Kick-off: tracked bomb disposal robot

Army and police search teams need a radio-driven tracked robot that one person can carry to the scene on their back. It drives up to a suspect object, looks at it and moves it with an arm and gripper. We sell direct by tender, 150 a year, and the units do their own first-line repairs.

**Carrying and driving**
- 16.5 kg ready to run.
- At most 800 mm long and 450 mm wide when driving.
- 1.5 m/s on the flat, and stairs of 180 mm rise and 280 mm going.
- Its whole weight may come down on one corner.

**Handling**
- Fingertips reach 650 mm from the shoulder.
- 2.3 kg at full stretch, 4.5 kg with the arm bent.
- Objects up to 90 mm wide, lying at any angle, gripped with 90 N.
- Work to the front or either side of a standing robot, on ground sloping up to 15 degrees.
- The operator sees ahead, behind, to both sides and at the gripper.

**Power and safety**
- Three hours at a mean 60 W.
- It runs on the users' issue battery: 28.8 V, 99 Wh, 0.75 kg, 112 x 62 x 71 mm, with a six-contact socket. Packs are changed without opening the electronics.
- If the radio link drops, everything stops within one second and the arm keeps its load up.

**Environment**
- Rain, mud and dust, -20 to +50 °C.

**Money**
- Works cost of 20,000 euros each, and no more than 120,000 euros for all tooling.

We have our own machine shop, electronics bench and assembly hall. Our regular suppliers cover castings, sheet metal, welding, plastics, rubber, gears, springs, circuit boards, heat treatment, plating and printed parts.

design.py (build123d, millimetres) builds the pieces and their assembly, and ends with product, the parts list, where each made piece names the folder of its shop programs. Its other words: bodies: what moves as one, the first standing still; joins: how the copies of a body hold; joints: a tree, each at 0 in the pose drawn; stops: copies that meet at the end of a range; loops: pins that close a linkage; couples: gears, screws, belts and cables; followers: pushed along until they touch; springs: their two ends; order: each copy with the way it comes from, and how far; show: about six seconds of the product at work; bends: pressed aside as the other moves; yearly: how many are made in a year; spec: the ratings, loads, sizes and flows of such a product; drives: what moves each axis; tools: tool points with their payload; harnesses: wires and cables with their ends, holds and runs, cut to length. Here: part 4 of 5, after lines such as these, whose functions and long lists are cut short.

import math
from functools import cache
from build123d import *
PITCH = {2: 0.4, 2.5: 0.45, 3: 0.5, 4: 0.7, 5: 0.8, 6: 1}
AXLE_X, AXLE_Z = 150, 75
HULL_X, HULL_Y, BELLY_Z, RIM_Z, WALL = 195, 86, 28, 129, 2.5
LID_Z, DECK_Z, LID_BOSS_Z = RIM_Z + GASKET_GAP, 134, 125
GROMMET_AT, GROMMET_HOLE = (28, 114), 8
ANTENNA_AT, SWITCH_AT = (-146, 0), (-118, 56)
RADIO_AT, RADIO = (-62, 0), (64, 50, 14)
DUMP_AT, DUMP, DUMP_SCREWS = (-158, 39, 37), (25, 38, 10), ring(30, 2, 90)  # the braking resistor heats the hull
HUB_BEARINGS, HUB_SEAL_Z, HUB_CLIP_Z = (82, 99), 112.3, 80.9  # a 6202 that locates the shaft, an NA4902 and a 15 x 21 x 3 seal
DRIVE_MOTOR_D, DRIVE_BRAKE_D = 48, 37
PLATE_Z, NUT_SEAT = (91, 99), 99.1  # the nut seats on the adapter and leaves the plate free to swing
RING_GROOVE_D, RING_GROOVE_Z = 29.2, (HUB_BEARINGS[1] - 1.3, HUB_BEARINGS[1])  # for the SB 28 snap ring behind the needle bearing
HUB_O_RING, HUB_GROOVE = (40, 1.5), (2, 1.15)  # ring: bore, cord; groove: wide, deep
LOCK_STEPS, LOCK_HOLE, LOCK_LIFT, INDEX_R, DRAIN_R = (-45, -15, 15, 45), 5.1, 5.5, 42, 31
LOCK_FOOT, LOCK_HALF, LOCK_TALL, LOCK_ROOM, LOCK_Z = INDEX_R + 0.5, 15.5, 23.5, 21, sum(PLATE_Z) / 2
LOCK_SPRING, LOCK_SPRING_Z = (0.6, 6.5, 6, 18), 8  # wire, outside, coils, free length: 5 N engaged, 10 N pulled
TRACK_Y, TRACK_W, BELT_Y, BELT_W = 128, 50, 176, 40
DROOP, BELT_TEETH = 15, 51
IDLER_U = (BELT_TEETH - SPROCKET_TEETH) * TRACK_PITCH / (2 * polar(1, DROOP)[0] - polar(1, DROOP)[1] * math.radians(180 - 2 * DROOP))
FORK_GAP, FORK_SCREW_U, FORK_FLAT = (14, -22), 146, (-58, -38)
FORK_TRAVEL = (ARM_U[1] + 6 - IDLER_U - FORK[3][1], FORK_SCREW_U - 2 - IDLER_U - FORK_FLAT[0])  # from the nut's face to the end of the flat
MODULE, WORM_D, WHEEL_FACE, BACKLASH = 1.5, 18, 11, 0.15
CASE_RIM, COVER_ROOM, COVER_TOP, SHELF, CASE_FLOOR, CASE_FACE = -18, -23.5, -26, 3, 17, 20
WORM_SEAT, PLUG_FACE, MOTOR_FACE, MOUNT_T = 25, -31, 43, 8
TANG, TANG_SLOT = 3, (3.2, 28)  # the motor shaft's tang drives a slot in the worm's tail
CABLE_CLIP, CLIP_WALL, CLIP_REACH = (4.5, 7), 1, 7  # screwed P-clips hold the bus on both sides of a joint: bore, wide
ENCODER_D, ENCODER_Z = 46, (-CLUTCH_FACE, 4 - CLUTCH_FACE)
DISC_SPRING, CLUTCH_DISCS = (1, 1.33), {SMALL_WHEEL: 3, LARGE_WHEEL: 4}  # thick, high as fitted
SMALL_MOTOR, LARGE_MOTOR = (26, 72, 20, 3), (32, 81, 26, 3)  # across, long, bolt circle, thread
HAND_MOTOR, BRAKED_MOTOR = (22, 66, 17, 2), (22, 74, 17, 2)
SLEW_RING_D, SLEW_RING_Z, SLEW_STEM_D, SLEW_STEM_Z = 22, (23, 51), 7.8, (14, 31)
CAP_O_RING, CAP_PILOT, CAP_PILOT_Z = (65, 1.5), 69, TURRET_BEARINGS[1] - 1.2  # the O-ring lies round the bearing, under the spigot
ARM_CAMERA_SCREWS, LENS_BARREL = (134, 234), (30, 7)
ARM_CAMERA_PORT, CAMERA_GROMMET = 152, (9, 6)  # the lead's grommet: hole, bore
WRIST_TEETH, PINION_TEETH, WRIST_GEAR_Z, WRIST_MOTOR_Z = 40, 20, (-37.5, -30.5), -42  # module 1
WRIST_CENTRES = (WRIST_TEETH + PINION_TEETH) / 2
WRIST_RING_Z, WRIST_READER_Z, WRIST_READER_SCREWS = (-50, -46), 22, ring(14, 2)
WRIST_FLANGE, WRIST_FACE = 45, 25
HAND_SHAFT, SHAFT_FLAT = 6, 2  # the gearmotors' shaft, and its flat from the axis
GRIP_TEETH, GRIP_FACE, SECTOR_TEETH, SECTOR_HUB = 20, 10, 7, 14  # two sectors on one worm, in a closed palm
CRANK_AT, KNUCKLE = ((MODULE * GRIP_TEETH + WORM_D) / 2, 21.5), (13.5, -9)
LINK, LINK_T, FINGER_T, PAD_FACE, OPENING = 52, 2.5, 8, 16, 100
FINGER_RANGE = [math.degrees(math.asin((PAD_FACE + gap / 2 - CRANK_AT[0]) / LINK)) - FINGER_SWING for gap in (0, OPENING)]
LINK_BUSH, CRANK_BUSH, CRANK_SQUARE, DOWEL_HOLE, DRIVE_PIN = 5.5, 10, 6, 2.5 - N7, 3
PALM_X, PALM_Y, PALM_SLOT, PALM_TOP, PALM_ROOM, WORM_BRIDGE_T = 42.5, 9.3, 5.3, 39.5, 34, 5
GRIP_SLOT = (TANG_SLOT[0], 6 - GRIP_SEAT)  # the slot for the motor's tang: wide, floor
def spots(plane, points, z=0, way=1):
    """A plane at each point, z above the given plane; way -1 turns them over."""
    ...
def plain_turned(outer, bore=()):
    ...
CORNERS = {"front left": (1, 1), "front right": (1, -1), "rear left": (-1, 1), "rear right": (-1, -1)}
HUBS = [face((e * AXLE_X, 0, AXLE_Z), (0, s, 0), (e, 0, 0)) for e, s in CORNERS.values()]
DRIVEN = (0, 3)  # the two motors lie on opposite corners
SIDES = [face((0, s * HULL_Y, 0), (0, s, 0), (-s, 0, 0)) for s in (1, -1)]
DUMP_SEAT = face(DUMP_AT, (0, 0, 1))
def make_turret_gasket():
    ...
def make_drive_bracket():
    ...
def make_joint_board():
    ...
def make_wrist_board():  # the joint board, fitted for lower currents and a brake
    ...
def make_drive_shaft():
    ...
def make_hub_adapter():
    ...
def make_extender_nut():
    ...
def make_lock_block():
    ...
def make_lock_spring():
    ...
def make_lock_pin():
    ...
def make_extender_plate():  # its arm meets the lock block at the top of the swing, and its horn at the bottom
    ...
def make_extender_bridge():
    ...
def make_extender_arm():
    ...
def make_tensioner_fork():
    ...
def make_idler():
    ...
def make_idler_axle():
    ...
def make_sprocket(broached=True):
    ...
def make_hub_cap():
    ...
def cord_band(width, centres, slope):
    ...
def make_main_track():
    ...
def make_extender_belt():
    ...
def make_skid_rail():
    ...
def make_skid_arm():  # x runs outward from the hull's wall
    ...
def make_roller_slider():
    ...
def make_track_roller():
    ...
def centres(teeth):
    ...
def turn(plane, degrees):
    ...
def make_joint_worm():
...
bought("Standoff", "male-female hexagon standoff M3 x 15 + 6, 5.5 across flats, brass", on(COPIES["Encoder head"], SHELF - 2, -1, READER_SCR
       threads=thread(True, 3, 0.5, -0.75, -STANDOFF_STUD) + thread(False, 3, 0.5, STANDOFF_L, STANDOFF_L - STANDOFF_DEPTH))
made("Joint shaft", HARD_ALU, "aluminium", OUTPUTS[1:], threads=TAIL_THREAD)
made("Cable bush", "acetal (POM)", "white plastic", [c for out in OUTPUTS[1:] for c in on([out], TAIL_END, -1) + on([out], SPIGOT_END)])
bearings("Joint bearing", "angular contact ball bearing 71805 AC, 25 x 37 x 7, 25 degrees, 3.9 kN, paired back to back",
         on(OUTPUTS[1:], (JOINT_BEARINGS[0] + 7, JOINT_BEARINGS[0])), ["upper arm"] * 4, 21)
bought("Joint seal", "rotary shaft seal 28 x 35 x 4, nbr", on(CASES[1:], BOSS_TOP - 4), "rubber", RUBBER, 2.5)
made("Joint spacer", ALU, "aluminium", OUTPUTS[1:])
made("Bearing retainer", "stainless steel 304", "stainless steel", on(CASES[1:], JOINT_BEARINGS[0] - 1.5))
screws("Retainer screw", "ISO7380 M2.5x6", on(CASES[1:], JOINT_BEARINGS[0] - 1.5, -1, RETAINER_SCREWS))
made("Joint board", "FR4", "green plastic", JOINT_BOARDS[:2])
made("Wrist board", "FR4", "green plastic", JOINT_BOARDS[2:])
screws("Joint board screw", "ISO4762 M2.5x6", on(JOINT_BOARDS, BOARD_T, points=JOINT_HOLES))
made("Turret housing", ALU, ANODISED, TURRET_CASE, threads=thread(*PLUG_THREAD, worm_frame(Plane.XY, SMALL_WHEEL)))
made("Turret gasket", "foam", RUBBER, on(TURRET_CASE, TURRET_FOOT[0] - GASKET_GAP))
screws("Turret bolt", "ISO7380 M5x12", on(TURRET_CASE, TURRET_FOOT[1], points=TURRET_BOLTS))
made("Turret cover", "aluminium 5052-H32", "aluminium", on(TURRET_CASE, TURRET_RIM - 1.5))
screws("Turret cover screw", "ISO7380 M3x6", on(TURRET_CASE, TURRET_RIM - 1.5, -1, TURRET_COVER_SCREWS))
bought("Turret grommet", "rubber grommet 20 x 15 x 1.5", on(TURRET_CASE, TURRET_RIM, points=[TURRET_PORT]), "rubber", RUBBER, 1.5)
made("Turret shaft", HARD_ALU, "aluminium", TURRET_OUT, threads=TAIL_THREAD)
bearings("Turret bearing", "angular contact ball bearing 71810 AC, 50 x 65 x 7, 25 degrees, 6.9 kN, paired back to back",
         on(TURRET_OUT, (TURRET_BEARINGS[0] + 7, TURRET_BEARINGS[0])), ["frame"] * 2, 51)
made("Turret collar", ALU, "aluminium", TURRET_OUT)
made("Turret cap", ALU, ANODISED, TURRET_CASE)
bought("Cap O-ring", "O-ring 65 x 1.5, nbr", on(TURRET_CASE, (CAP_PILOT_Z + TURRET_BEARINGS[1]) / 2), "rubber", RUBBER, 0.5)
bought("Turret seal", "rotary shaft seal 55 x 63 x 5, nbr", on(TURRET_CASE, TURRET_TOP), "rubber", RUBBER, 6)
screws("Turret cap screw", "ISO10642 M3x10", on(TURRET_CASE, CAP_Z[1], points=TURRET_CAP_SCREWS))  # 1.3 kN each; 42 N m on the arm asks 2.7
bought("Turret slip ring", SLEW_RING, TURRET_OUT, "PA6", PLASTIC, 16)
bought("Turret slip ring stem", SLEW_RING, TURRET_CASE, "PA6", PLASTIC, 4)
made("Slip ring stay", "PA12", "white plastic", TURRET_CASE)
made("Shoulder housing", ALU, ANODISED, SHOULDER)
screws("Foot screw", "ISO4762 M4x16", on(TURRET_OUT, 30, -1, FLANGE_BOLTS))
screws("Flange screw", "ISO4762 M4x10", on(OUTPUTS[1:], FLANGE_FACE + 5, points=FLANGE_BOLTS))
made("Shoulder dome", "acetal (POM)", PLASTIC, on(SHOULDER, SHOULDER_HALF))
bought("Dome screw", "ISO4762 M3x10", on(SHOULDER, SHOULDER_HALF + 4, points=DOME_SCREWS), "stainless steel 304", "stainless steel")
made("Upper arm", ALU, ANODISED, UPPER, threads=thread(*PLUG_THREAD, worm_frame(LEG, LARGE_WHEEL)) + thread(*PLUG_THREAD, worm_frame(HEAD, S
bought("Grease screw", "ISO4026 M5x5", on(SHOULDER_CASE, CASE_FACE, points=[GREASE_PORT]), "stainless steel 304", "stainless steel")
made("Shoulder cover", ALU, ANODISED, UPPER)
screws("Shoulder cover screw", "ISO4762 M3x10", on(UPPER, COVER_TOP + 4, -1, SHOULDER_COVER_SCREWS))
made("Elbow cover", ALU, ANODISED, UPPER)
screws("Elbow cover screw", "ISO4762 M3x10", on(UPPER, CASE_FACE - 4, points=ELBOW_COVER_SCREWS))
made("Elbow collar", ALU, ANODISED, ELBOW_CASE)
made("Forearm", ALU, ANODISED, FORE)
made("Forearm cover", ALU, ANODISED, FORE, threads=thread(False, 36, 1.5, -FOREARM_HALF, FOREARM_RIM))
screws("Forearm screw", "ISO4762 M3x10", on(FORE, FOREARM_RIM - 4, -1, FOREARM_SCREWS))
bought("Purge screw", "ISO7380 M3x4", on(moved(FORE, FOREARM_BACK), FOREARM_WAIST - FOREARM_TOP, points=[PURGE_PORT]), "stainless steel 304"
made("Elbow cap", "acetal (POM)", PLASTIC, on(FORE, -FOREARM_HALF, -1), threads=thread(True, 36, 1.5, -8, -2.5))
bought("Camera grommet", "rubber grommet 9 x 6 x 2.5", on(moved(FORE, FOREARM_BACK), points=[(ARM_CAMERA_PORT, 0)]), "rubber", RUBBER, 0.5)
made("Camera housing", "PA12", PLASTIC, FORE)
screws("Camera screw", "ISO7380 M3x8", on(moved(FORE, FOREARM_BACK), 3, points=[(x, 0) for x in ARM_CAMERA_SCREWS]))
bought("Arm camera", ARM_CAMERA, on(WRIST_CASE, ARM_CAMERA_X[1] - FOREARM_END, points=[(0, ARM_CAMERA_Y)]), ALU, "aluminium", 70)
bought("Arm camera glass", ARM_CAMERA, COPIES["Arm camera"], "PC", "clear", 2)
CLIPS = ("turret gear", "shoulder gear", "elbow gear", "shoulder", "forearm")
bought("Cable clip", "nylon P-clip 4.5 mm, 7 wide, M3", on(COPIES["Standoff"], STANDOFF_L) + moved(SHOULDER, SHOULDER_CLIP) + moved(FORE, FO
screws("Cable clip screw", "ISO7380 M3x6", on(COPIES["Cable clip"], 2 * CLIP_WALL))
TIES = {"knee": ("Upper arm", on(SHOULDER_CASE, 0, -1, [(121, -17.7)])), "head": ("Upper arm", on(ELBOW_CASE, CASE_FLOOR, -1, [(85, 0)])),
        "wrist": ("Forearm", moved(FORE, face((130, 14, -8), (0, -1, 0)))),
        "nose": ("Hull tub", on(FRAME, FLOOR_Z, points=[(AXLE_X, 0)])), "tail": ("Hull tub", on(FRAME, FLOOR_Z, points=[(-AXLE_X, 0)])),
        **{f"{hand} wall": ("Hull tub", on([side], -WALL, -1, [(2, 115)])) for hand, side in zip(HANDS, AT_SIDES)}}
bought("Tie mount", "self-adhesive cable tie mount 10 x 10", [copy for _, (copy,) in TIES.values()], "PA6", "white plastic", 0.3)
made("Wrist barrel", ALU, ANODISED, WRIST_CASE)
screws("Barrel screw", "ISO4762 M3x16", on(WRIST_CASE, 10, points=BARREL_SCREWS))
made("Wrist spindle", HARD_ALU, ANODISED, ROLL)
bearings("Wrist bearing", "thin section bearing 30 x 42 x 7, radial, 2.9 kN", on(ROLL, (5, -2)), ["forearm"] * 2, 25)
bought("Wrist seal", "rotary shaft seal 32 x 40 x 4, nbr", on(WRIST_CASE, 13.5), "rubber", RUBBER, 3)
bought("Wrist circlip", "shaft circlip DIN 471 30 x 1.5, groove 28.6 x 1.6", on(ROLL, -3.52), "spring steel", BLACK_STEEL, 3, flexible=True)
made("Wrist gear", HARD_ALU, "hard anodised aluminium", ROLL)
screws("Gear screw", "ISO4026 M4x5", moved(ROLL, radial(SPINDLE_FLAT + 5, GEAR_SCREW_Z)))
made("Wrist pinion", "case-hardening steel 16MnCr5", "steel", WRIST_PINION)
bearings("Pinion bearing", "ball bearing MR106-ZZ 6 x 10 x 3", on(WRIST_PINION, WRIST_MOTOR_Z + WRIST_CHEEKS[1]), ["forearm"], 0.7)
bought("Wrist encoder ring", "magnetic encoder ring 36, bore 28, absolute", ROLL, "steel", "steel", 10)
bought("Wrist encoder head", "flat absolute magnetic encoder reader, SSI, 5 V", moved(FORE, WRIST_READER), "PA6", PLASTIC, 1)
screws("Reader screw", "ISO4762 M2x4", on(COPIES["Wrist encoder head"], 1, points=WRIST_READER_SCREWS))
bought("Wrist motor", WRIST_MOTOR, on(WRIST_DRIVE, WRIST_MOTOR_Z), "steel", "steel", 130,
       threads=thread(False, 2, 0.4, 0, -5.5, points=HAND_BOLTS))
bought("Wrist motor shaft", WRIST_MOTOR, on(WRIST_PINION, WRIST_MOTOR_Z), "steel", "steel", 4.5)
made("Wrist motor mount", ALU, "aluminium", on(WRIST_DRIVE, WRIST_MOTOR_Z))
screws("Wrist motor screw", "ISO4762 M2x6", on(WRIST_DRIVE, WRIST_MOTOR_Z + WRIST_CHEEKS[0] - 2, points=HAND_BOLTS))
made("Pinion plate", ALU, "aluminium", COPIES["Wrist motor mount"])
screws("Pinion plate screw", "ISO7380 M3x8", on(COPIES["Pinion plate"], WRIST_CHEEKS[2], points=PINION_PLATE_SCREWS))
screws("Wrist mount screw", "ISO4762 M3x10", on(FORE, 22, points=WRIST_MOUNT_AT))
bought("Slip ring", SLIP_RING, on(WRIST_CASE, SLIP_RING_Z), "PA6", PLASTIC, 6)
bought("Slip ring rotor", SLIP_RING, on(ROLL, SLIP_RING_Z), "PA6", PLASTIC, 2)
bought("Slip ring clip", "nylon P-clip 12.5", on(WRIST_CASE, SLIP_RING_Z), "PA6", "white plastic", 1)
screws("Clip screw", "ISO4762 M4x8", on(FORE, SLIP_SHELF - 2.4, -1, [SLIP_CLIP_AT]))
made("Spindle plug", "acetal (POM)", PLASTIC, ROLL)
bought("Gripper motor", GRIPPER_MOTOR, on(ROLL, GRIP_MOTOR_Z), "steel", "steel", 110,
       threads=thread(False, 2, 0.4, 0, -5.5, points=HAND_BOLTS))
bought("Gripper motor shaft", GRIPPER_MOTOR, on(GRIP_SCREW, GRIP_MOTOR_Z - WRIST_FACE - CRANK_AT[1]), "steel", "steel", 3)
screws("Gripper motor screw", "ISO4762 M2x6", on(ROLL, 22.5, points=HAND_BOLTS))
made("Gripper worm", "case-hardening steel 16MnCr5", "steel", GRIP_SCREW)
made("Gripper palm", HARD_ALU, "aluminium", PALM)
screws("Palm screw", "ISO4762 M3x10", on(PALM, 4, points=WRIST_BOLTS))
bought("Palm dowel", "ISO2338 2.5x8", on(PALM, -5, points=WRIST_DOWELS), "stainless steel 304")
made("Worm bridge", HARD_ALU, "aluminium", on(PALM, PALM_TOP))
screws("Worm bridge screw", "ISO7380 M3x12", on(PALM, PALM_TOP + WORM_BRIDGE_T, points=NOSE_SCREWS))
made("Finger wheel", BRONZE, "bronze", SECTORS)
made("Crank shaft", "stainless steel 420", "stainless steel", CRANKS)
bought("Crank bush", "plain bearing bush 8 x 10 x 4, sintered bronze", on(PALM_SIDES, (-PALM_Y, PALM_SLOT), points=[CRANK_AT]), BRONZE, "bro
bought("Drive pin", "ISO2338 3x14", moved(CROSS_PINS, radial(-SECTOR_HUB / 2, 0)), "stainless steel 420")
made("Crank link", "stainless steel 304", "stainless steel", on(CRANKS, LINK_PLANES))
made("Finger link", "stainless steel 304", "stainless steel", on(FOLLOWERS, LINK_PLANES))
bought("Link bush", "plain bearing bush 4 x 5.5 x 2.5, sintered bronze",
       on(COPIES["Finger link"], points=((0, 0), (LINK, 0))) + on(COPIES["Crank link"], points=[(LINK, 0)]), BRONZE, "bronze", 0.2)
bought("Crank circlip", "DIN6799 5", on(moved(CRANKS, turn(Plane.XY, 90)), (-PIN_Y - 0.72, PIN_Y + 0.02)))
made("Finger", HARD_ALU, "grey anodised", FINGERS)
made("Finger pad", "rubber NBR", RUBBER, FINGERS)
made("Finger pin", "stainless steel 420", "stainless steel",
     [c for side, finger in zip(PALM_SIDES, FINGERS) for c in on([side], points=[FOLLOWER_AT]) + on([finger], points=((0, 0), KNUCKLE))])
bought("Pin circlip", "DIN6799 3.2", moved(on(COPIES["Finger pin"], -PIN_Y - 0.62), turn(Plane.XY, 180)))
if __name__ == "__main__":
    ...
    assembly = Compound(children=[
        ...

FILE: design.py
        *placed("Drive bracket", make_drive_bracket()),  # Drive bracket
        *screwed("Drive motor screw"),  # Drive motor screw
        *screwed("Bracket screw"),  # Bracket screw
        *placed("Pulley", make_pulley()),  # Pulley
        *placed("Key", make_key()),  # Key
        *screwed("Pulley screw"),  # Pulley screw
        *placed("Inner belt", make_inner_belt()),  # Inner belt
        *placed("Drive shaft", make_drive_shaft()),  # Drive shaft
        *placed("Hub bearing inner", make_inner_ring(15, 35, 11)),  # Hub bearing inner
        *placed("Hub bearing outer", make_outer_ring(15, 35, 11)),  # Hub bearing outer
        *placed("Needle bearing inner", make_inner_ring(15, 28, 13)),  # Needle bearing inner
        *placed("Needle bearing outer", make_outer_ring(15, 28, 13)),  # Needle bearing outer
        *placed("Hub circlip", make_snap_ring(14.3, 18.7, 1)),  # Hub circlip
        *placed("Hub snap ring", make_snap_ring(25.2, RING_GROOVE_D, 1.2)),  # Hub snap ring
        *placed("Hub seal", make_seal(15, 21, 3)),  # Hub seal
        *placed("Hub adapter", make_hub_adapter()),  # Hub adapter
        *placed("Hub O-ring", make_o_ring(*HUB_O_RING)),  # Hub O-ring
        *screwed("Adapter screw"),  # Adapter screw
        *placed("Sprocket", make_sprocket()),  # Sprocket
        *placed("Hub cap", make_hub_cap()),  # Hub cap
        *placed("Pin clip", make_r_clip_clip()),  # Pin clip
        *placed("Main track", make_main_track()),  # Main track
        *placed("Track cord", cord_band(TRACK_W, 2 * AXLE_X, 0)),  # Track cord
        *placed("Skid rail", make_skid_rail()),  # Skid rail
        *placed("Skid arm", make_skid_arm()),  # Skid arm
        *screwed("Skid screw"),  # Skid screw
        *screwed("Rail screw"),  # Rail screw
        *placed("Roller slider", make_roller_slider()),  # Roller slider
        *placed("Slider washer", make_ring(4.3, 9, 0, 0.8)),  # Slider washer
        *screwed("Slider screw"),  # Slider screw
        *placed("Roller screw", make_shoulder_screw()),  # Roller screw
        *placed("Track roller", make_track_roller()),  # Track roller
        *placed("Extender plate", make_extender_plate()),  # Extender plate
        *placed("Lock block", make_lock_block()),  # Lock block
        *screwed("Lock screw"),  # Lock screw
        *placed("Lock pin", make_lock_pin()),  # Lock pin
        *placed("Lock spring", make_lock_spring()),  # Lock spring
        *placed("Lock knob", plain_turned([(6, 0), (6, 5), (12, 5, 0.3), (12, 7.5, 0.3)], [(3, 0), (3, 7.5)])),  # Lock knob
        *placed("Extender nut", make_extender_nut()),  # Extender nut
        *placed("Extender bridge", make_extender_bridge()),  # Extender bridge
        *placed("Extender arm", make_extender_arm()),  # Extender arm
        *screwed("Bridge bolt"),  # Bridge bolt
        *placed("Tensioner fork", make_tensioner_fork()),  # Tensioner fork
        *placed("Tension nut", make_nut(12, 18, 6)),  # Tension nut
        *screwed("Fork screw"),  # Fork screw
        *placed("Idler", make_idler()),  # Idler
        *placed("Idler axle", make_idler_axle()),  # Idler axle
        *placed("Idler bearing inner", make_inner_ring(8, 16, 5)),  # Idler bearing inner
        *placed("Idler bearing outer", make_outer_ring(8, 16, 5)),  # Idler bearing outer
        *placed("Idler spacer", make_ring(8.1, 10.5, -8, 8)),  # Idler spacer
        *placed("Idler washer", make_ring(8.1, 10.5, 0, 1)),  # Idler washer
        *placed("Axle clip", make_snap_ring(7, 14, 0.9)),  # Axle clip
        *placed("Extender belt", make_extender_belt()),  # Extender belt
        *placed("Belt cord", cord_band(BELT_W, IDLER_U, DROOP)),  # Belt cord
        *placed("Joint worm", make_joint_worm()),  # Joint worm
        *placed("Worm bearing inner", make_inner_ring(10, 22, 6)),  # Worm bearing inner
        *placed("Worm bearing outer", make_outer_ring(10, 22, 6)),  # Worm bearing outer
        *placed("Worm plug", make_worm_plug()),  # Worm plug
        *placed("Joint motor", make_gearmotor(SMALL_MOTOR, 14, 8)),  # Joint motor
        *placed("Joint motor shaft", make_tang_shaft(8, MOTOR_FACE - TANG_SLOT[1])),  # Joint motor shaft
        *placed("Shoulder motor", make_gearmotor(LARGE_MOTOR, 14, 8)),  # Shoulder motor
        *placed("Shoulder motor shaft", make_tang_shaft(8, MOTOR_FACE - TANG_SLOT[1])),  # Shoulder motor shaft
        *placed("Small motor mount", make_small_motor_mount()),  # Small motor mount
        *placed("Large motor mount", make_large_motor_mount()),  # Large motor mount
        *screwed("Motor screw"),  # Motor screw
        *screwed("Mount screw"),  # Mount screw
        *placed("Small worm wheel", make_small_worm_wheel()),  # Small worm wheel
        *placed("Large worm wheel", make_large_worm_wheel()),  # Large worm wheel
        *placed("Clutch cone", make_clutch_cone()),  # Clutch cone
        *placed("Large clutch cone", make_large_clutch_cone()),  # Large clutch cone
        *placed("Disc spring", make_disc_spring(*DISC_SPRING)),  # Disc spring
        *placed("Clutch nut", make_nut(20, 26, 4)),  # Clutch nut
        *placed("Encoder ring", make_ring(25, ENCODER_D, *ENCODER_Z)),  # Encoder ring
        *placed("Encoder head", make_encoder_head()),  # Encoder head
        *screwed("Encoder screw"),  # Encoder screw
        *placed("Standoff", make_standoff()),  # Standoff
        *placed("Joint shaft", make_joint_shaft()),  # Joint shaft
        *placed("Cable bush", make_cable_bush()),  # Cable bush
        *placed("Joint bearing inner", make_inner_ring(25, 37, 7)),  # Joint bearing inner
        *placed("Joint bearing outer", make_outer_ring(25, 37, 7)),  # Joint bearing outer
        *placed("Joint seal", make_seal(28, 35, 4)),  # Joint seal
        *placed("Joint spacer", make_joint_spacer()),  # Joint spacer
        *placed("Bearing retainer", make_bearing_retainer()),  # Bearing retainer
        *screwed("Retainer screw"),  # Retainer screw
        *placed("Joint board", make_joint_board()),  # Joint board
        *placed("Wrist board", make_wrist_board()),  # Wrist board
        *screwed("Joint board screw"),  # Joint board screw
        *placed("Turret housing", make_turret_housing()),  # Turret housing
        *placed("Turret gasket", make_turret_gasket()),  # Turret gasket
        *screwed("Turret bolt"),  # Turret bolt
        *placed("Turret cover", make_turret_cover()),  # Turret cover
        *screwed("Turret cover screw"),  # Turret cover screw
        *placed("Turret grommet", make_grommet(20, 15, 1.5)),  # Turret grommet
        *placed("Turret shaft", make_turret_shaft()),  # Turret shaft
        *placed("Turret bearing inner", make_inner_ring(50, 65, 7)),  # Turret bearing inner
        *placed("Turret bearing outer", make_outer_ring(50, 65, 7)),  # Turret bearing outer
        *placed("Turret collar", make_turret_collar()),  # Turret collar
        *placed("Turret cap", make_turret_cap()),  # Turret cap
        *placed("Cap O-ring", make_o_ring(*CAP_O_RING)),  # Cap O-ring
        *placed("Turret seal", make_seal(55, 63, 5)),  # Turret seal
        *screwed("Turret cap screw"),  # Turret cap screw
        *placed("Turret slip ring", make_turret_slip_ring()),  # Turret slip ring
        *placed("Turret slip ring stem", make_ring(0, SLEW_STEM_D, *SLEW_STEM_Z)),  # Turret slip ring stem
        *placed("Slip ring stay", make_slip_ring_stay()),  # Slip ring stay
        *placed("Shoulder housing", make_shoulder_housing()),  # Shoulder housing
        *screwed("Foot screw"),  # Foot screw
        *screwed("Flange screw"),  # Flange screw
        *placed("Shoulder dome", make_shoulder_dome()),  # Shoulder dome
        *screwed("Dome screw"),  # Dome screw
        *placed("Upper arm", make_upper_arm()),  # Upper arm
        *screwed("Grease screw"),  # Grease screw
        *placed("Shoulder cover", make_shoulder_cover()),  # Shoulder cover
        *screwed("Shoulder cover screw"),  # Shoulder cover screw
        *placed("Elbow cover", make_elbow_cover()),  # Elbow cover
        *screwed("Elbow cover screw"),  # Elbow cover screw
        *placed("Elbow collar", make_elbow_collar()),  # Elbow collar
        *placed("Forearm", make_forearm()),  # Forearm
        *placed("Forearm cover", make_forearm_cover()),  # Forearm cover
        *screwed("Forearm screw"),  # Forearm screw
        *screwed("Purge screw"),  # Purge screw
        *placed("Elbow cap", make_elbow_cap()),  # Elbow cap
        *placed("Camera grommet", make_grommet(*CAMERA_GROMMET, WALL)),  # Camera grommet
        *placed("Camera housing", make_camera_housing()),  # Camera housing
        *screwed("Camera screw"),  # Camera screw
        *placed("Arm camera", make_arm_camera()),  # Arm camera
        *placed("Arm camera glass", make_ring(0, LENS_BARREL[0] - 3, LENS_BARREL[1] - 2, LENS_BARREL[1])),  # Arm camera glass
        *placed("Cable clip", make_cable_clip()),  # Cable clip
        *screwed("Cable clip screw"),  # Cable clip screw
        *placed("Tie mount", make_tie_mount()),  # Tie mount
        *placed("Wrist barrel", make_wrist_barrel()),  # Wrist barrel
        *screwed("Barrel screw"),  # Barrel screw
        *placed("Wrist spindle", make_wrist_spindle()),  # Wrist spindle
        *placed("Wrist bearing inner", make_inner_ring(30, 42, 7)),  # Wrist bearing inner
        *placed("Wrist bearing outer", make_outer_ring(30, 42, 7)),  # Wrist bearing outer
        *placed("Wrist seal", make_seal(32, 40, 4)),  # Wrist seal
        *placed("Wrist circlip", make_snap_ring(28.6, 33.8, 1.5)),  # Wrist circlip
        *placed("Wrist gear", make_wrist_gear()),  # Wrist gear
        *screwed("Gear screw"),  # Gear screw
        *placed("Wrist pinion", make_wrist_pinion()),  # Wrist pinion
        *placed("Pinion bearing inner", make_inner_ring(6, 10, 3)),  # Pinion bearing inner
        *placed("Pinion bearing outer", make_outer_ring(6, 10, 3)),  # Pinion bearing outer
        *placed("Wrist encoder ring", make_ring(28.02, 36, *WRIST_RING_Z)),  # Wrist encoder ring
        *placed("Wrist encoder head", make_wrist_encoder_head()),  # Wrist encoder head
        *screwed("Reader screw"),  # Reader screw
        *placed("Wrist motor", make_gearmotor(BRAKED_MOTOR, 10, HAND_SHAFT)),  # Wrist motor
        *placed("Wrist motor shaft", make_flat_shaft()),  # Wrist motor shaft
        *placed("Wrist motor mount", make_wrist_motor_mount()),  # Wrist motor mount
        *screwed("Wrist motor screw"),  # Wrist motor screw
        *placed("Pinion plate", make_pinion_plate()),  # Pinion plate
        *screwed("Pinion plate screw"),  # Pinion plate screw
        *screwed("Wrist mount screw"),  # Wrist mount screw
        *placed("Slip ring", make_slip_ring()),  # Slip ring
        *placed("Slip ring rotor", make_ring(0, 6, 3, 18)),  # Slip ring rotor
        *placed("Slip ring clip", make_slip_ring_clip()),  # Slip ring clip
        *screwed("Clip screw"),  # Clip screw
        *placed("Spindle plug", make_spindle_plug()),  # Spindle plug
        *placed("Gripper motor", make_gearmotor(HAND_MOTOR, 10, HAND_SHAFT)),  # Gripper motor
        *placed("Gripper motor shaft", make_tang_shaft(HAND_SHAFT, WRIST_FACE - GRIP_MOTOR_Z + CRANK_AT[1] + GRIP_SLOT[1])),  # Gripper motor shaft
        *screwed("Gripper motor screw"),  # Gripper motor screw
        *placed("Gripper worm", make_gripper_worm()),  # Gripper worm
        *placed("Gripper palm", make_gripper_palm()),  # Gripper palm
        *screwed("Palm screw"),  # Palm screw
        *placed("Palm dowel", make_ring(0, 2.5, 0, 8)),  # Palm dowel
        *placed("Worm bridge", make_worm_bridge()),  # Worm bridge
        *screwed("Worm bridge screw"),  # Worm bridge screw

        *placed("Finger wheel", make_finger_wheel()),  # Finger wheel
        *placed("Crank shaft", make_crank_shaft()),  # Crank shaft
        *placed("Crank bush", make_ring(8, CRANK_BUSH + 0.03, 0, PALM_Y - PALM_SLOT)),  # Crank bush
        *placed("Crank link", make_crank_link()),  # Crank link
        *placed("Crank circlip", make_snap_ring(5, 11, 0.7)),  # Crank circlip
        *placed("Finger link", make_finger_link()),  # Finger link
        *placed("Link bush", make_ring(4, LINK_BUSH + 0.03, -LINK_T / 2, LINK_T / 2)),  # Link bush
        *placed("Drive pin", make_ring(0, DRIVE_PIN, 0, SECTOR_HUB)),  # Drive pin
        *placed("Finger", make_finger()),  # Finger
        *placed("Finger pad", make_finger_pad()),  # Finger pad
        *placed("Finger pin", make_finger_pin()),  # Finger pin
        *placed("Pin circlip", make_snap_ring(3.2, 7, 0.6)),  # Pin circlip
    ])


# ======== Joins and order of assembly
def of(name, *numbers):
    """Names of a piece's copies: all, or those with these numbers, counted from 0."""
    return [f"{name}-{k + 1}" for k in numbers or range(len(COPIES[name]))]


def share(name, k, count):
    return of(name, *range(k * count, (k + 1) * count))


def rings(name, k):
    return of(name + " inner", k) + of(name + " outer", k)


def ties(*names):
    return of("Tie mount", *map(list(TIES).index, names))


def plane_of(copy):
    name, _, number = copy.rpartition("-")
    return COPIES[name][int(number) - 1][1]


def put(copies, way=1, travel=30, **more):
    """way: the direction that they come from, or 1 or -1 along the first copy's own z."""
    return {"put": copies, "from": xyz(plane_of(copies[0]).z_dir * way if isinstance(way, int) else way), "travel": travel, **more}


def group(name, first, steps, way, travel):
    return [{"group": name, "steps": [{"put": first}, *steps]}, put(["@" + name], way, travel)]


JOINS = []


def join(how, copies, others):
    JOINS.extend([copy, others[k * len(others) // len(copies)], how] for k, copy in enumerate(copies))


# The bearings of turret, shoulder, elbow and wrist are push fits, held by both faces of each ring.
CASE_COPIES = ["Turret housing-1", "Upper arm-1", "Upper arm-1"]
for bearing in ("Hub bearing", "Needle bearing"):
    join("press", of(bearing + " inner"), of("Drive shaft"))
    join("press", of(bearing + " outer"), of("Hub adapter"))
join("press", of("Worm bearing inner"), of("Joint worm") + of("Gripper worm"))
join("press", of("Worm bearing outer")[:6], CASE_COPIES)
join("press", of("Worm bearing outer", 6), of("Gripper palm"))
for inner, outer in (("Idler bearing outer", "Idler"), ("Hub seal", "Hub adapter"), ("Joint seal", "Upper arm"), ("Turret seal", "Turret cap"),
                     ("Wrist seal", "Wrist barrel"), ("Cable bush", "Joint shaft"), ("Spindle plug", "Wrist spindle"),
                     ("Slip ring rotor", "Spindle plug"), ("Palm dowel", "Wrist spindle"), ("Drive pin", "Finger wheel"), ("Crank bush", "Gripper palm"),
                     ("Pinion bearing outer", "Pinion plate"), ("Door insert", "Battery pod"), ("Screw retainer", "Thumb screw")):
    join("press", of(inner), of(outer))
join("press", of("Link bush")[:8], of("Finger link"))
join("press", of("Link bush")[8:], of("Crank link"))
join("overmould", of("Main track") + of("Extender belt"), of("Track cord") + of("Belt cord"))
for piece, seat_of_it in (("Lid gasket", "Deck lid"), ("Door gasket", "Battery pod"), ("Door vent", "Battery door"), ("Wrist encoder ring", "Wrist spindle"),
                          ("Wrist pinion", "Wrist motor shaft"), ("Pinion bearing inner", "Wrist motor shaft")):
    join("glue", of(piece), of(seat_of_it))
join("snap", of("Hub circlip"), of("Drive shaft"))
join("snap", of("Hub snap ring"), of("Hub adapter"))
join("glue", of("Turret slip ring") + of("Turret slip ring stem"), of("Turret shaft") + of("Slip ring stay"))
join("glue", of("Elbow collar"), of("Upper arm"))
join("glue", of("Finger pad"), of("Finger"))
join("glue", of("Arm camera"), of("Camera housing"))
join("glue", of("Tie mount"), [host + "-1" for host, _ in TIES.values()])
join("snap", of("Wrist circlip"), of("Wrist spindle"))  # 27.9 when free, it grips its groove
join("clamp", of("Slip ring"), of("Slip ring clip"))
WORM_WHEELS = ["Small worm wheel-1", "Large worm wheel-1", "Small worm wheel-2"]
BOARDS = of("Joint board") + of("Wrist board")
UP = Vector(0, 0, 1)


def hub_steps(k):
    return group(f"hub {k + 1}", of("Hub adapter", k), [
        put(rings("Needle bearing", k), -1, 40), put(of("Hub snap ring", k), -1, 40), put(of("Drive shaft", k), -1, 125),
        put(rings("Hub bearing", k), -1, 40), put(of("Hub circlip", k), -1), put(of("Hub seal", k), 1, 100),
        put(of("Hub O-ring", k), -1), put(of("Key", k), UP, 50)], HUBS[k].z_dir, 30) + [
        put(share("Adapter screw", k, 4)), put(of("Pulley", k), -1)]


def drive_steps(m):
    return group(f"drive {m + 1}", of("Drive bracket", m), [
        put(of("Drive motor", m) + of("Drive motor shaft", m), -1), put(share("Drive motor screw", m, 4)), put(of("Coupling disc", m))], UP, 110) + [
        put(share("Sealing washer", m + 4, 2)), put(share("Bracket screw", m, 2))]


def camera_steps(k):
    return [put(of("Camera", k) + of("Camera glass", k)), put(of("Panel nut", k), 1, 9)]


def pod_steps(k):
    out = SIDES[k].z_dir
    return [put(of("Pod gasket", k)),
            *group(f"pod {k + 1}", of("Battery pod", k), [put(share("Door insert", k, 2)), put(of("Door gasket", k)), *camera_steps(k + 2)], out, 20),
            put(share("Sealing washer", k, 4), 1, 80), put(share("Pod screw", k, 4), 1, 80),
            *group(f"skid {k + 1}", of("Skid rail", k), [put(share("Skid arm", k, 2), UP), put(share("Rail screw", k, 2))], out, 70), put(share("Skid screw", k, 4)),
            put(of("Roller slider", k)), put(share("Slider washer", k, 2)), put(share("Slider screw", k, 2)), put(of("Track roller", k)), put(of("Roller screw", k), 1, 70),
            put(of("Bumper", k)), put(share("Bumper screw", k, 4) + of("Chin screw", k), 1, 40)]


def battery_steps(k):
    return [put(of("Battery", k), 1, 115), *group(f"door {k + 1}", of("Battery door", k), [
        put(of("Door vent", k)), put(share("Sealing washer", k + 6, 2)), put(share("Thumb screw", k, 2)), put(share("Screw retainer", k, 2), -1)], SIDES[k].z_dir, 60)]


def extender_steps(k):
    out, along = HUBS[k].z_dir, EXTENDERS[k][1].x_dir
    idler = group(f"idler {k + 1}", of("Idler", k), [
        put(rings("Idler bearing", 2 * k)), put(of("Idler spacer", k), -1), put(rings("Idler bearing", 2 * k + 1))], along, 40)
    fork = group(f"tensioner {k + 1}", of("Tensioner fork", k), [
        *idler, put(share("Idler washer", k, 2), along), put(of("Idler axle", k), 1, 50), put(of("Axle clip", k), -along),
        put(of("Tension nut", k), -1, 40)], along, 40)
    lock = group(f"lock {k + 1}", of("Lock block", k), [put(of("Lock spring", k), -1), put(of("Lock pin", k), -1, 35), put(of("Lock knob", k))], out, 30)
    built, fitted = group(f"extender {k + 1}", of("Extender plate", k), [
        put(of("Extender bridge", k)), put(of("Extender arm", k)), put(share("Bridge bolt", k, 2), 1, 105), *fork, put(of("Fork screw", k))], out, 120)
    pulled = {copy: xyz(UP * LOCK_LIFT) for copy in of("Lock pin", k) + of("Lock knob", k)}
    return [*lock, put(share("Lock screw", k, 2)), built, {**fitted, "aside": pulled}, put(of("Extender nut", k), 1, 110), put(of("Sprocket", k), out, 100)]


def screwed_in(worm, way, travel):
    """A throated wheel goes in first, and its worm is wound into the mesh."""
    return put(worm, way, travel, lead=math.pi * MODULE, at=point(plane_of(worm[0])))


def clip_steps(name):
    return [put(of(piece, CLIPS.index(name)), 1, 45) for piece in ("Cable clip", "Cable clip screw")]


def gear_steps(k):
    """Encoder, clutch, wheel, worm and motor of the turret (0), shoulder (1) or elbow (2)."""
    case, size, motor, n = CASES[k][1], ("Small", "Large")[k % 2], ("Joint motor", "Shoulder motor")[k % 2], k // 2
    inside, cones = -case.z_dir, share(("Clutch cone", "Large clutch cone")[k % 2], n, 2)
    discs = [of("Disc spring", sum(STACKS[:k]) + i) for i in range(STACKS[k])]
    bush = [of("Cable bush", 2 * k - 2)] if k else []
    return [put(of("Encoder ring", k), inside, 50), put(rings("Worm bearing", 2 * k + 1), -1, 80),
            *[put(copy, inside, 50) for copy in (of("Encoder head", k), of("Encoder screw", k), of("Standoff", k), cones[:1], of(size + " worm wheel", n),
                                                 cones[1:], *discs, of("Clutch nut", k), *bush)],
            screwed_in(of("Joint worm", k), -1, 90), put(rings("Worm bearing", 2 * k), -1), put(of("Worm plug", k)),
            *group(f"{AXES[k]} motor", of(size + " motor mount", n), [put(of(motor, n) + of(motor + " shaft", n), -1), put(share("Motor screw", k, 4))], inside, 50),
            put(share("Mount screw", k, 2), 1, 45), *clip_steps(f"{AXES[k]} gear")]


def output_steps(k):
    return [put(rings("Joint bearing", 2 * k), -1, 60), put(rings("Joint bearing", 2 * k + 1), -1, 60), put(of("Bearing retainer", k), -1, 50),
            put(share("Retainer screw", k, 3), 1, 50), put(of("Joint seal", k)),
            put(of("Joint shaft", k), 1, 60), put(of("Cable bush", 2 * k + 1)), put(of("Joint spacer", k), -1, 50)]


def board_steps(k):
    return [put([BOARDS[k]], 1, 55), put(share("Joint board screw", k, 2), 1, 60)]


def sector_steps(k):
    return [put(of("Crank bush", 2 * k), -1), put(of("Crank bush", 2 * k + 1)), put(of("Finger wheel", k), PALM[0][1].z_dir, 45), put(of("Crank shaft", k)),
            put(of("Drive pin", k))]


def finger_steps(k):
    side, steps = PALM_SIDES[k][1], []
    for n, way in ((2 * k, -side.z_dir), (2 * k + 1, side.z_dir)):
        steps += group(f"crank {n + 1}", of("Crank link", n), [put(of("Link bush", n + 8))], way, 20)
        steps += group(f"link {n + 1}", of("Finger link", n), [put(share("Link bush", n, 2))], way, 20)
    return [*steps, put(share("Crank circlip", k, 2), -CRANKS[k][1].y_dir, 12),
            *group(f"{HANDS[k]} finger", of("Finger", k), [put(of("Finger pad", k), -side.x_dir)], side.y_dir, 40), put(share("Finger pin", k, 3)),
            put(share("Pin circlip", k, 3), side.x_dir, 12)]


AHEAD, LEFT = WRIST_CASE[0][1].z_dir, -UPPER[0][1].z_dir
WRIST_STEPS = group("wrist", of("Wrist barrel"), [
    put(rings("Wrist bearing", 0), -1), put(rings("Wrist bearing", 1), -1), put(of("Wrist seal")), put(of("Wrist spindle"), 1, 90),
    put(of("Wrist circlip"), -1, 70), put(of("Gripper motor") + of("Gripper motor shaft"), -1, 110), put(of("Gripper motor screw")),
    put(of("Palm dowel"))], AHEAD, 70)
PALM_STEPS = group("palm", of("Gripper palm"), [
    put(rings("Worm bearing", 6), 1, 45), *sector_steps(0), *sector_steps(1), screwed_in(of("Gripper worm"), 1, 45), put(rings("Worm bearing", 7)),
    put(of("Worm bridge")), put(of("Worm bridge screw"))], AHEAD, 20)
FOREARM_STEPS = group("forearm", of("Forearm"), [
    put(of("Purge screw")), put(of("Camera grommet")), put(of("Wrist encoder head"), 1, 55), put(of("Reader screw"), 1, 55),
    put(of("Wrist gear") + of("Wrist encoder ring"), LEFT, 60), *WRIST_STEPS, put(of("Barrel screw")), put(of("Gear screw")),
    {"group": "wrist motor", "steps": [
        {"put": of("Wrist motor mount")}, put(of("Wrist motor") + of("Wrist motor shaft"), -1), put(of("Wrist motor screw")), put(of("Wrist pinion")),
        *group("pinion plate", of("Pinion plate"), [put(rings("Pinion bearing", 0))], AHEAD, 20), put(of("Pinion plate screw"))]},
    {"put": ["@wrist motor"], "path": [xyz(FORE[0][1].y_dir * -2.1), xyz(LEFT * 45)]},
    put(of("Wrist mount screw"), 1, 50),
    {"group": "slip ring", "steps": [{"put": of("Slip ring") + of("Slip ring rotor")}, put(of("Slip ring clip"), -1), put(of("Spindle plug"))]},
    {"put": ["@slip ring"], "path": [xyz(AHEAD * -5), xyz(LEFT * 45)]}, put(of("Clip screw"), 1, 45),
    put(ties("wrist"), LEFT), *clip_steps("forearm"), *board_steps(2), *PALM_STEPS, put(of("Palm screw"), 1, 50), *finger_steps(0), *finger_steps(1),
    *group("arm camera", of("Camera housing"), [put(of("Arm camera") + of("Arm camera glass"), 1, 80)], FORE[0][1].y_dir, 20),
    put(of("Camera screw"), 1, 50)], LEFT, 20)
UPPER_ARM_STEPS = group("upper arm", of("Upper arm"), [
    put(of("Elbow collar")), put(of("Grease screw")), *output_steps(0), *gear_steps(1), *output_steps(1), *gear_steps(2), *board_steps(1),
    put(ties("knee"), LEFT), put(ties("head"), -LEFT, 50)], LEFT, 30)
SLEW_STEPS = group("slewing ring", of("Turret shaft"), [
    *group("turret slip ring", of("Turret slip ring") + of("Turret slip ring stem"), [put(of("Slip ring stay"), -1)], UP, 70),
    put(of("Shoulder housing"), UP), put(of("Foot screw"), 1, 70), *group("turret cap", of("Turret cap"), [put(of("Turret seal"))], -UP, 70),
    put(rings("Turret bearing", 0), -1, 60), put(of("Cap O-ring"), -1, 60), put(rings("Turret bearing", 1), -1, 60), put(of("Turret collar"), -1, 45)], UP, 60)
ARM_STEPS = group("arm", of("Turret housing"), [
    *SLEW_STEPS, put(of("Turret cap screw")), *gear_steps(0), *board_steps(0), *clip_steps("shoulder"),
    *UPPER_ARM_STEPS, put(share("Flange screw", 0, 6), 1, 40), *FOREARM_STEPS, put(share("Flange screw", 1, 6), 1, 65),
    put(of("Shoulder dome")), put(of("Dome screw"), 1, 40), put(of("Shoulder cover"), -1, 15), put(of("Shoulder cover screw"), 1, 16),
    put(of("Elbow cover")), put(of("Elbow cover screw")), put(of("Forearm cover"), -1), put(of("Forearm screw")), put(of("Elbow cap")),
    *group("turret cover", of("Turret cover"), [put(of("Turret grommet"))], -UP, 20), put(of("Turret cover screw"))], UP, 200)
# Belts and tracks are endless: each is laid round its first wheel, and the second goes on inside it; "threaded" and "wound" stand for this
ORDER = [
    {"put": of("Hull tub")}, *camera_steps(0), *camera_steps(1), put(of("Vent")), put(of("Socket nut", 1)),
    put(of("Pod grommet", 0)), put(of("Pod grommet", 1)), put(ties("nose", "tail", "left wall", "right wall"), UP, 110),
    put(of("Battery plug", 0), -1), put(share("Plug screw", 0, 2)), put(of("Battery plug", 1), -1), put(share("Plug screw", 1, 2)),
    put(of("Braking resistor"), 1, 100), put(of("Resistor screw"), 1, 100),
    *[step for k in range(4) for step in hub_steps(k)], put(of("Pulley screw"), 1, 55), {"put": of("Inner belt"), "in_place": "threaded"},
    *drive_steps(0), *drive_steps(1), put(of("Main board") + of("Drive board"), 1, 100), put(of("Board screw"), 1, 100), *pod_steps(0), *pod_steps(1),
    *group("deck", of("Deck lid"), [put(of("Power switch")), put(of("Panel nut", 4)), put(of("Antenna socket")), put(of("Socket nut", 0)),
                                    put(of("Radio")), put(of("Radio screw")), put(of("Lid gasket"), -1),
                                    put(of("Carrying strap")), put(of("Strap cap")), put(of("Strap screw"))], UP, 30), put(of("Lid screw")),
    *[step for k in range(4) for step in extender_steps(k)], {"put": of("Track cord"), "in_place": "wound"}, {"put": of("Main track"), "in_place": "wound"},
    *[put(of("Sprocket", k + 4), -1, 60) for k in range(4)], {"put": of("Belt cord"), "in_place": "wound"}, {"put": of("Extender belt"), "in_place": "wound"},
    *[step for k in range(4) for step in (put(of("Hub cap", k)), put(of("Pin clip", k), -UP))],
    ARM_STEPS[0], put(of("Turret gasket")), ARM_STEPS[1], put(of("Turret bolt"), 1, 20), put(of("Antenna")), *battery_steps(0), *battery_steps(1)]


# ======== Motion
JOINTS, COUPLES, STOPS, PULLED_BACK, SPRINGS = [], [], [], [], []


def joint(name, parent, frame, kind="hinge", way=1, **more):
    body, plane = frame
    JOINTS.append({"name": name, "type": kind, "on": parent, "moves": body, "at": point(plane), "axis": xyz(plane.z_dir * way), **more})


def couple(follows, drive, between, **more):
    COUPLES.append({"follows": follows, "drive": drive, "between": between, **more})


SHAFT_JOINTS = ("left drive", "front right shaft", "rear left shaft", "right drive")

for k, corner in enumerate(CORNERS):
    extender, lock = f"{corner} extender", f"{corner} lock"
    swing = [LOCK_STEPS[0] + DROOP, LOCK_STEPS[-1] + DROOP]
    joint(SHAFT_JOINTS[k], "frame", on([SHAFTS[k]], HUB_BEARINGS[1])[0], way=CORNERS[corner][1])
    joint(extender, "frame", on([EXTENDERS[k]], PLATE_Z[0])[0], way=round(HUBS[k].y_dir.Z), range=swing, after={lock: LOCK_LIFT},
          holds_by=of("Lock pin", k) + of("Extender plate", k), lifted=True)
    joint(lock, "frame", on(PLUNGERS, 4)[k], "slide", range=[0, LOCK_LIFT])
    SPRINGS.append({"copy": of("Lock spring", k)[0], "from": [lock, point(PLUNGERS[k][1], z=LOCK_SPRING_Z)], "to": ["frame", point(PLUNGERS[k][1], z=LOCK_ROOM)]})
    STOPS += [{"joint": lock, "at": end, "between": of(piece, k) + of("Lock block", k)} for end, piece in ((0, "Lock knob"), (LOCK_LIFT, "Lock pin"))]
    fork, jack, grub = f"{corner} tensioner", f"{corner} tension nut", f"{corner} fork screw"
    joint(grub, extender, COPIES["Fork screw"][k], "screw", pitch=PITCH[4], range=[0, 180])  # the half turn that frees the fork
    joint(fork, extender, on(FORKS[k:k + 1], FORK_SCREW_U - IDLER_U)[0], "slide", range=list(FORK_TRAVEL), after={grub: 180},
          holds_by=of("Fork screw", k) + of("Tensioner fork", k))  # the outward travel is for a stretched belt; the belt is drawn new
    joint(jack, fork, COPIES["Tension nut"][k], "screw", pitch=1.75, range=[-360 * end / 1.75 for end in FORK_TRAVEL[::-1]], after={grub: 180})
    PULLED_BACK.append({"joint": fork, "between": of("Tension nut", k) + of("Extender arm", k), "toward": -1})  # by its belt, until the nut bears
    joint(f"{corner} idler", fork, COPIES["Idler"][k])
    couple(f"{corner} idler", SHAFT_JOINTS[k], of("Idler", k) + of("Sprocket", k + 4), belt=of("Extender belt", k)[0])
    STOPS += [{"joint": extender, "at": end, "between": of("Extender plate", k) + of("Lock block", k)} for end in swing]
for side, (driven, idle) in enumerate(zip(DRIVEN, (2, 1))):
    couple(SHAFT_JOINTS[idle], SHAFT_JOINTS[driven], of("Pulley", idle, driven), belt=of("Inner belt", side)[0])
    couple(SHAFT_JOINTS[idle], SHAFT_JOINTS[driven], of("Sprocket", idle, driven), belt=of("Main track", side)[0])
    joint(f"{HANDS[side]} roller", "frame", COPIES["Track roller"][side])
joint("turret", "frame", TURRET_OUT[0])
# The controller stops both where their cable loops end: 85 and 70 degrees from the posture drawn
joint("shoulder", "turret", UPPER[0], range=[-63, 85])
joint("elbow", "upper arm", OUTPUTS[2], way=-1, range=[-70, 70])
for k, wheel in enumerate(WORM_WHEELS):
    joint(WORMS[k][0], CASES[k][0], WORMS[k])
    couple(WORMS[k][0], AXES[k], of("Joint worm", k) + [wheel], ratio=CASE_TEETH[k] * (1 if k else -1))
joint("wrist", "forearm", ROLL[0])
joint("wrist pinion", "forearm", WRIST_PINION[0])
couple("wrist pinion", "wrist", ["Wrist pinion-1", "Wrist gear-1"], ratio=-WRIST_TEETH / PINION_TEETH)
joint("gripper", "wrist", CRANKS[0], way=-1, range=[round(end, 1) for end in FINGER_RANGE])
joint("gripper worm", "wrist", GRIP_SCREW[0])
joint("right crank", "wrist", CRANKS[1], way=-1)
couple("gripper worm", "gripper", ["Gripper worm-1", "Finger wheel-1"], ratio=-GRIP_TEETH)
couple("right crank", "gripper worm", ["Finger wheel-2", "Gripper worm-1"], ratio=-1 / GRIP_TEETH)
for k in (0, 1):
    joint(FOLLOWERS[k][0], "wrist", FOLLOWERS[k])
    joint(FINGERS[k][0], CRANKS[k][0], FINGERS[k])

# ======== Wiring. Each socket's nets, from pin 1 on
ARM_BUS, DRIVE_BUS = "VMOT GND +12V BUS_A BUS_B - SCREEN VIDEO_P VIDEO_N SCREEN", "BUS_A BUS_B"
RADIO_PINS, CAMERA_PINS = "+12V GND RADIO_TX RADIO_RX VIDEO GND", "+12V GND VIDEO{} LAMP"
PHASE_PINS, HALL_PINS, BRAKE_PINS = "PHASE_U PHASE_V PHASE_W", "+5V GND HALL1 HALL2 HALL3", "BRAKE_FEED BRAKE"
MOTOR_PINS, ENCODER_PINS = "M{0}A M{0}B", "+5V GND CLOCK{0} DATA{0}"
# Rails    28.8 V, 20 A   both batteries, each through a 20 A fuse, a shunt and an ideal diode, then the power switch (main J1 to J3).
#                         The controller eases the drives until no pack gives over 15 A, nor both over 20 A.
#          VMOT 28.8 V    behind the stop relays K1 and K2 in series, which the operator's stop or a lost radio link opens; K3 precharges it.
#                         Each drive: 7.8 A rated, 10.7 A peak, 10 A blade fuse. Arm: 5 A rated, 7.2 A with every bridge at its limit, 7.5 A fuse.
#                         The controller holds the two drives to 16 A together. Over 34.7 V the braking resistor takes 365 W (main J12, "Resistor lead").
#          12 V, 2 A      converter on the main board: radio, cameras and, during a stop, the arm's encoders. Every board makes its own 5 V.
# Sensing  the main board carries a tilt sensor; the joint and wrist boards report their motors' currents.
# Track motors, their Hall sensors and brakes: drive board J2, J3, J4 ("Track motor"), fed from main J4, J5 ("Drive bus")
# Turret motor and encoder: first joint board J4, J6; shoulder: second board J3, J5; elbow: second board J4, J6
# Wrist motor, encoder and brake: wrist board J3, J5, J7; gripper motor and encoder: wrist board J4, J6, through the slip ring.
# The gripper finds its zero at power-up by closing its pads on each other.
# The arm's bus runs from main J6 through the turret's slip ring and the hollow shafts, J2 to J1 of each board, and ends at the arm camera.
# RS-485 and video each have a screened twisted pair.
HARNESSES = []
SIGNALS = ("white", "blue", "yellow", "green", "grey")
X, Y, Z = Vector(1, 0, 0), Vector(0, 1, 0), Vector(0, 0, 1)


def socket(board, number):
    return {"board": board, "ref": f"J{number}", "keyed": f"sleeve marked J{number}"}


def bus_socket(board, number):
    return {**socket(board, number), "amps": 8.5}  # Micro-Fit contacts for AWG18


def lead(copy, frame, at, out, row, by="lead"):
    """Where a unit's wires leave it, in the given frame."""
    out, row = [xyz(frame.from_local_coords(way) - frame.origin) for way in (out, row)]
    return {"on": copy, "by": by, "at": point(frame, *at), "out": out, "row": row}


def via(frame, *points):
    return [point(frame, *p) for p in points]


def wires(nets, start, end, power="AWG28 PTFE", amps=0.03, signal="AWG28 PTFE", heavy=("red", "black")):
    """Pin to pin; the first wires, one for each heavy colour, carry the current."""
    colours = [*heavy, *SIGNALS]
    return [[net, f"{start}.{k + 1}", f"{end}.{k + 1}", *((f"{power} {colours[k]}", amps) if k < len(heavy) else (f"{signal} {colours[k]}", 0.02))]
            for k, net in enumerate(nets.split())]


def screened_pairs(start, end, screen="SCREEN"):
    """Miniature robot cables; each screen's drain wire has a pin of its own."""
    nets = ARM_BUS.replace("SCREEN", screen).split()
    return [{"kind": "2x0.05 screened twisted pair robot cable", "d": 1.8, "from": start, "to": end,
             "cores": [[nets[pin - 1], str(pin), str(pin), colour, 0.02] for pin, colour in zip(pins, (*colours, "grey"))]}
            for pins, colours in (((4, 5, 10), ("blue", "yellow")), ((8, 9, 7), ("green", "white")))]


def arm_bus(start, end, rail="VMOT", screen="SCREEN"):
    return {"cores": wires(f"{rail} GND", start, end, "AWG18 PTFE flex", 5) + [["+12V", f"{start}.3", f"{end}.3", "AWG26 PTFE flex orange", 0.4]],
            "cables": screened_pairs(start, end, screen)}


def harness(name, after, ends, runs, cores, aside=0, **more):
    """The runs name their tie mounts and clips; aside moves the bundle over where two share a mount."""
    stops = [stop for run in runs for stop in (run["via"] if "via" in run else run)]
    holds = {stop: {"tie": ties(stop)[0], "at": point(plane, y=aside, z=6.8 if "wall" in stop or "cables" in more else 5.8), "along": xyz(plane.x_dir)}
             for stop in TIES if stop in stops for _, plane in TIES[stop][1]}
    holds |= {stop: {"by": clip, "at": point(plane_of(clip), 0, CLIP_REACH, CABLE_CLIP[0] / 2 + CLIP_WALL), "along": xyz(plane_of(clip).x_dir)}
              for stop, clip in zip(CLIPS, of("Cable clip")) if stop in stops}
    HARNESSES.append({"name": name, "after": after, "ends": ends, "holds": holds, "runs": runs, "wires": cores, **more})


def twisted(*run):
    return {"via": list(run), "cover": "twisted"}


def threaded(end):
    """Its housing goes on after the wires have passed the bores."""
    return {**end, "fitted_in_place": True}


MAIN = "Main board-1"
(_, IN_TURRET), (_, IN_LEG), (_, IN_HEAD) = CASES
IN_SHOULDER, IN_UPPER, IN_FORE = SHOULDER[0][1], UPPER[0][1], FORE[0][1]

# ---- In the hull
for k, (end, hand) in enumerate(zip(("nose", "tail"), HANDS)):
    half, side, drive, motor, wall = turn(Plane.XY, 180 * k), SIDES[k], of("Drive board", k)[0], of("Drive motor", k)[0], f"{hand} wall"
    # In the plug, contacts 2 and 4 are linked: the pack's two sections stand in series between contact 1 (minus) and 5 (plus).
    harness(f"Battery lead {hand}", "Board screw-1", {"plug": lead(f"Battery plug-{k + 1}", DOCKS[k][1], (0, 0, -WALL - 4), -Z, X), "inlet": socket(MAIN, k + 1)},
            [twisted("plug", *([55, [-27, 62, 80]], [72, [18, -58, 66], "board", 125, [-6, -4, 62], [-9, 20, 76], [-12, 44, 80]])[k], "inlet")],
            wires(f"GND BAT{k + 1}", "plug", "inlet", "AWG12 PTFE", 15, heavy=("black", "red")),
            holds={"board": {"by": "glue", "on": MAIN, "at": [-3, -30, 43.6], "along": xyz(Y)}} if k else {})
    harness(f"Camera lead {hand}", f"@pod {k + 1}", {"camera": lead(f"Camera-{k + 3}", CAMERAS[k + 2][1], (0, 0, -11), -Z, X), "main": threaded(socket(MAIN, k + 10))},
            [twisted("camera", 100, *via(side, (4, 112, 30), (24, 114, 20), (*GROMMET_AT, 6), (*GROMMET_AT, -7), (20, 115, -14)), wall,
                     (95, 110)[k], *via(side, (-16, 108, -24)), "main")], wires(CAMERA_PINS.format(k + 3), "camera", "main", "AWG26 PTFE", 0.15))
    harness(f"Camera lead {end}", "Board screw-1", {"camera": lead(f"Camera-{k + 1}", CAMERAS[k][1], (0, 0, -11), -Z, X), "main": socket(MAIN, k + 8)},
            [twisted("camera", 75, *via(half, (178, 0, 78), (174, 0, 46)), end, 115, *via(half, (133, -4, 42), (124, -6, 53), (76, -3, 62)), "main")],
            wires(CAMERA_PINS.format(k + 1), "camera", "main", "AWG26 PTFE", 0.15))
    harness(f"Drive bus {end}", "Board screw-1", {"feed": socket(MAIN, k + 4), "drive": socket(drive, 1), "master": socket(MAIN, k + 13), "node": socket(drive, 5)},
            [twisted("feed", 60, *via(half, (64, 42, 82)), "drive"), twisted("master", 45, *via(half, (64, 18, 64)), "node")],
            wires(f"GND DRIVE{k + 1}>VMOT", "feed", "drive", "AWG16 PTFE", 7.8, heavy=("black", "red")) + wires(DRIVE_BUS, "master", "node", signal="AWG26 PTFE", heavy=()))
    harness(f"Track motor {end}", "Board screw-1",
            {**{name: lead(motor, half, (AXLE_X - d / 2, y, AXLE_Z), -X, Y)
                for name, d, y in (("windings", DRIVE_MOTOR_D, -6), ("sensors", DRIVE_MOTOR_D, -24), ("brake", DRIVE_BRAKE_D, -50))},
             **{f"J{n}": socket(drive, n) for n in (2, 3, 4)}},
            [["windings", 50, *via(half, (112, -2, 80)), "J2"], ["sensors", 45, *via(half, (114, -25, 72)), "J3"], ["brake", 55, *via(half, (112, -48, 72)), "J4"]],
            wires(PHASE_PINS, "windings", "J2", "AWG16 PTFE", 8.2, heavy=("red", "black", "brown")) + wires(HALL_PINS, "sensors", "J3")
            + wires(BRAKE_PINS, "brake", "J4", "AWG24 PTFE", 0.2))
harness("Resistor lead", "Board screw-1", {"resistor": lead("Braking resistor-1", DUMP_SEAT, (DUMP[0] / 2, 4, 6.5), X, Y), "main": socket(MAIN, 12)},
        [twisted("resistor", 120, [-128, 48, 47], [-100, 56, 60], [-68, 50, 72], "main")], wires("DUMP_FEED DUMP", "resistor", "main", "AWG16 PTFE", 7))
harness("Switch lead", "Chin screw-2", {"switch": lead("Power switch-1", Plane.XY, (*SWITCH_AT, DECK_Z - 20), -Z, X), "main": socket(MAIN, 3)},
        [["switch", 175, [-108, 40, 88], [-80, 0, 84], [-44, -6, 92], "main"]], wires("VRAW VBAT", "switch", "main", "AWG12 silicone", 20, heavy=("red", "orange")))
harness("Radio lead", "Chin screw-2", {"radio": lead("Radio-1", RADIO_BASE[0][1], (RADIO[0] / 2, 0, 8), X, Y, "JST PH 6"), "main": socket(MAIN, 7)},
        [twisted("radio", 135, [-8, -8, 108], [-2, -46, 90], "main")], wires(RADIO_PINS, "radio", "main", "AWG24 PTFE", 0.5))
harness("Antenna lead", "Radio screw-1", {"radio": lead("Radio-1", RADIO_BASE[0][1], (-RADIO[0] / 2, 0, 8), -X, Y, "SMA"),
                                          "jack": lead("Antenna socket-1", Plane.XY, (*ANTENNA_AT, DECK_Z - 16), -Z, X)},
        [["radio", 80, [-122, 0, 110], [-138, 0, 103], "jack"]], [], cables=[{"kind": "coax", "d": 1.8, "from": "radio", "to": "jack", "amps": 0.1}])

# ---- In the arm
TAIL_BEND = ((22, 1, -20.3), (10, 0, -20), (1.5, 0, -15), (-1.5, 0, -5))  # from a gear's clip into its hollow shaft
# The arm's lead lies in a loop in the hull: it is plugged, by a hand in the deck's well, while the arm is held 200 above its seat.
harness("Arm lead", "Joint board screw-1", {"main": threaded({**bus_socket(MAIN, 6), "after": "Turret gasket-1"}), "turret": bus_socket(BOARDS[0], 1)},
        [twisted("turret", 330, *via(IN_TURRET, (*TURRET_PORT, -15), (*TURRET_PORT, -30)), [90, -5, 86], [78, 26, 92], [42, 30, 90], [22, 2, 90], [36, -26, 86], "main")],
        **arm_bus("main", "turret", "ARM>VMOT", "GND>SCREEN"))

harness("Turret bus", "Joint board screw-1",
        {"turret": threaded(bus_socket(BOARDS[0], 2)), "ring": lead("Turret slip ring stem-1", IN_TURRET, (0, 0, SLEW_STEM_Z[0]), -Z, X)},
        [["turret", 80, *via(IN_TURRET, (85, 2, -16)), "turret gear", 75, *via(IN_TURRET, *TAIL_BEND), "ring"]], **arm_bus("turret", "ring"))
# At shoulder and elbow the bus runs along the axis and then in a loop round it, which winds and unwinds with the joint.
harness("Shoulder bus", "Flange screw-1",
        {"ring": lead("Turret slip ring-1", TURRET_OUT[0][1], (0, 0, SLEW_RING_Z[1]), Z, X), "upper": threaded(bus_socket(BOARDS[1], 1))},
        [["ring", 75, *via(IN_SHOULDER, (-2, -38, 2), (-12, -25, 9), (-28, -16, 12)), "shoulder",
          280, *via(IN_SHOULDER, (-23, 21, 14), (0, 29, 16), (23, 17, 20), (26, -4, 28), (13, -12, 36), (2, -4, 28), (0, 0, 10)),
          *via(IN_LEG, *TAIL_BEND[::-1]), "shoulder gear", 90, "knee", 65, *via(IN_UPPER, (149, 51, 13)), "upper"]], **arm_bus("ring", "upper"), aside=-1.5)
harness("Elbow bus", "Flange screw-7", {"upper": bus_socket(BOARDS[1], 2), "fore": threaded(bus_socket(BOARDS[2], 1))},
        [["upper", 72, *via(IN_UPPER, (201, 52, 13)), "head", 60, "elbow gear", 275, *via(IN_HEAD, *TAIL_BEND),
          *via(IN_FORE, (0, 0, 24), (1, -2, 6), (10, 1, -8), (11, 15, -12), (-6, 20, -8), (-20, 4, -2), (-13, -16, 4), (8, -18, 7)), "forearm",
          75, *via(IN_FORE, (54, -16, -8)), "fore"]], **arm_bus("upper", "fore"))
ENCODER_WAYS = ([82, *via(IN_TURRET, (85, 24, -2))], [90, *via(IN_LEG, (80, -12, -2)), "knee", 85, *via(IN_UPPER, (168, 28, 6))], [110, *via(IN_UPPER, (208, 34, 6))])
for k, (motor, board, channel, amps, long_lead) in enumerate((("Joint motor-1", 0, 2, 0.7, 75), ("Shoulder motor-1", 1, 1, 1.8, 48), ("Joint motor-2", 1, 2, 1.1, 55))):
    (across, long), reader, fitted = CASE_MOTORS[k][:2], of("Encoder head", k)[0], f"Joint board screw-{2 * board + 1}"
    tail, way = ((long, 4, -8), X) if k == 1 else ((long - 4, (across - 1) / 2, 0), Y)
    harness(f"{AXES[k].capitalize()} motor lead", fitted,
            {"motor": lead(motor, spots(CASES[k][1], [(MOTOR_FACE, -centres(CASE_TEETH[k]))])[0], tail, way, Z), "board": socket(BOARDS[board], channel + 2)},
            [["motor", long_lead, "board"]], wires(MOTOR_PINS.format(channel), "motor", "board", "AWG22 PTFE", amps))
    harness(f"{AXES[k].capitalize()} encoder lead", ties("knee")[0] if k == 1 else fitted,
            {"reader": lead(reader, plane_of(reader), (45, 0, SHELF - 1.2), X, Y), "board": socket(BOARDS[board], channel + 4)},
            [["reader", *ENCODER_WAYS[k], "board"]], wires(ENCODER_PINS.format(channel), "reader", "board"), aside=2.2)
harness("Wrist motor lead", "Joint board screw-5",
        {"motor": lead("Wrist motor-1", IN_FORE, (146, 10.5 - WRIST_CENTRES, 0), Y, X), "power": socket(BOARDS[2], 3),
         "brake": lead("Wrist motor-1", IN_FORE, (133, 10.5 - WRIST_CENTRES, 0), Y, X), "release": socket(BOARDS[2], 7)},
        [["motor", 98, *via(IN_FORE, (125, -6, -4), (85, 6, -6)), "power"], ["brake", 100, *via(IN_FORE, (120, -10, -2), (75, 8, -12)), "release"]],
        wires(MOTOR_PINS.format(1), "motor", "power", "AWG24 PTFE", 0.6) + wires(BRAKE_PINS, "brake", "release", "AWG26 PTFE", 0.1))
harness("Wrist encoder lead", "Joint board screw-5", {"reader": lead("Wrist encoder head-1", plane_of("Wrist encoder head-1"), (0, 5, 2), Y, X), "count": socket(BOARDS[2], 5)},
        [["reader", 130, *via(IN_FORE, (184, -15, 19), (150, -12, 17), (120, -2, 2)), "count"]], wires(ENCODER_PINS.format(1), "reader", "count"))
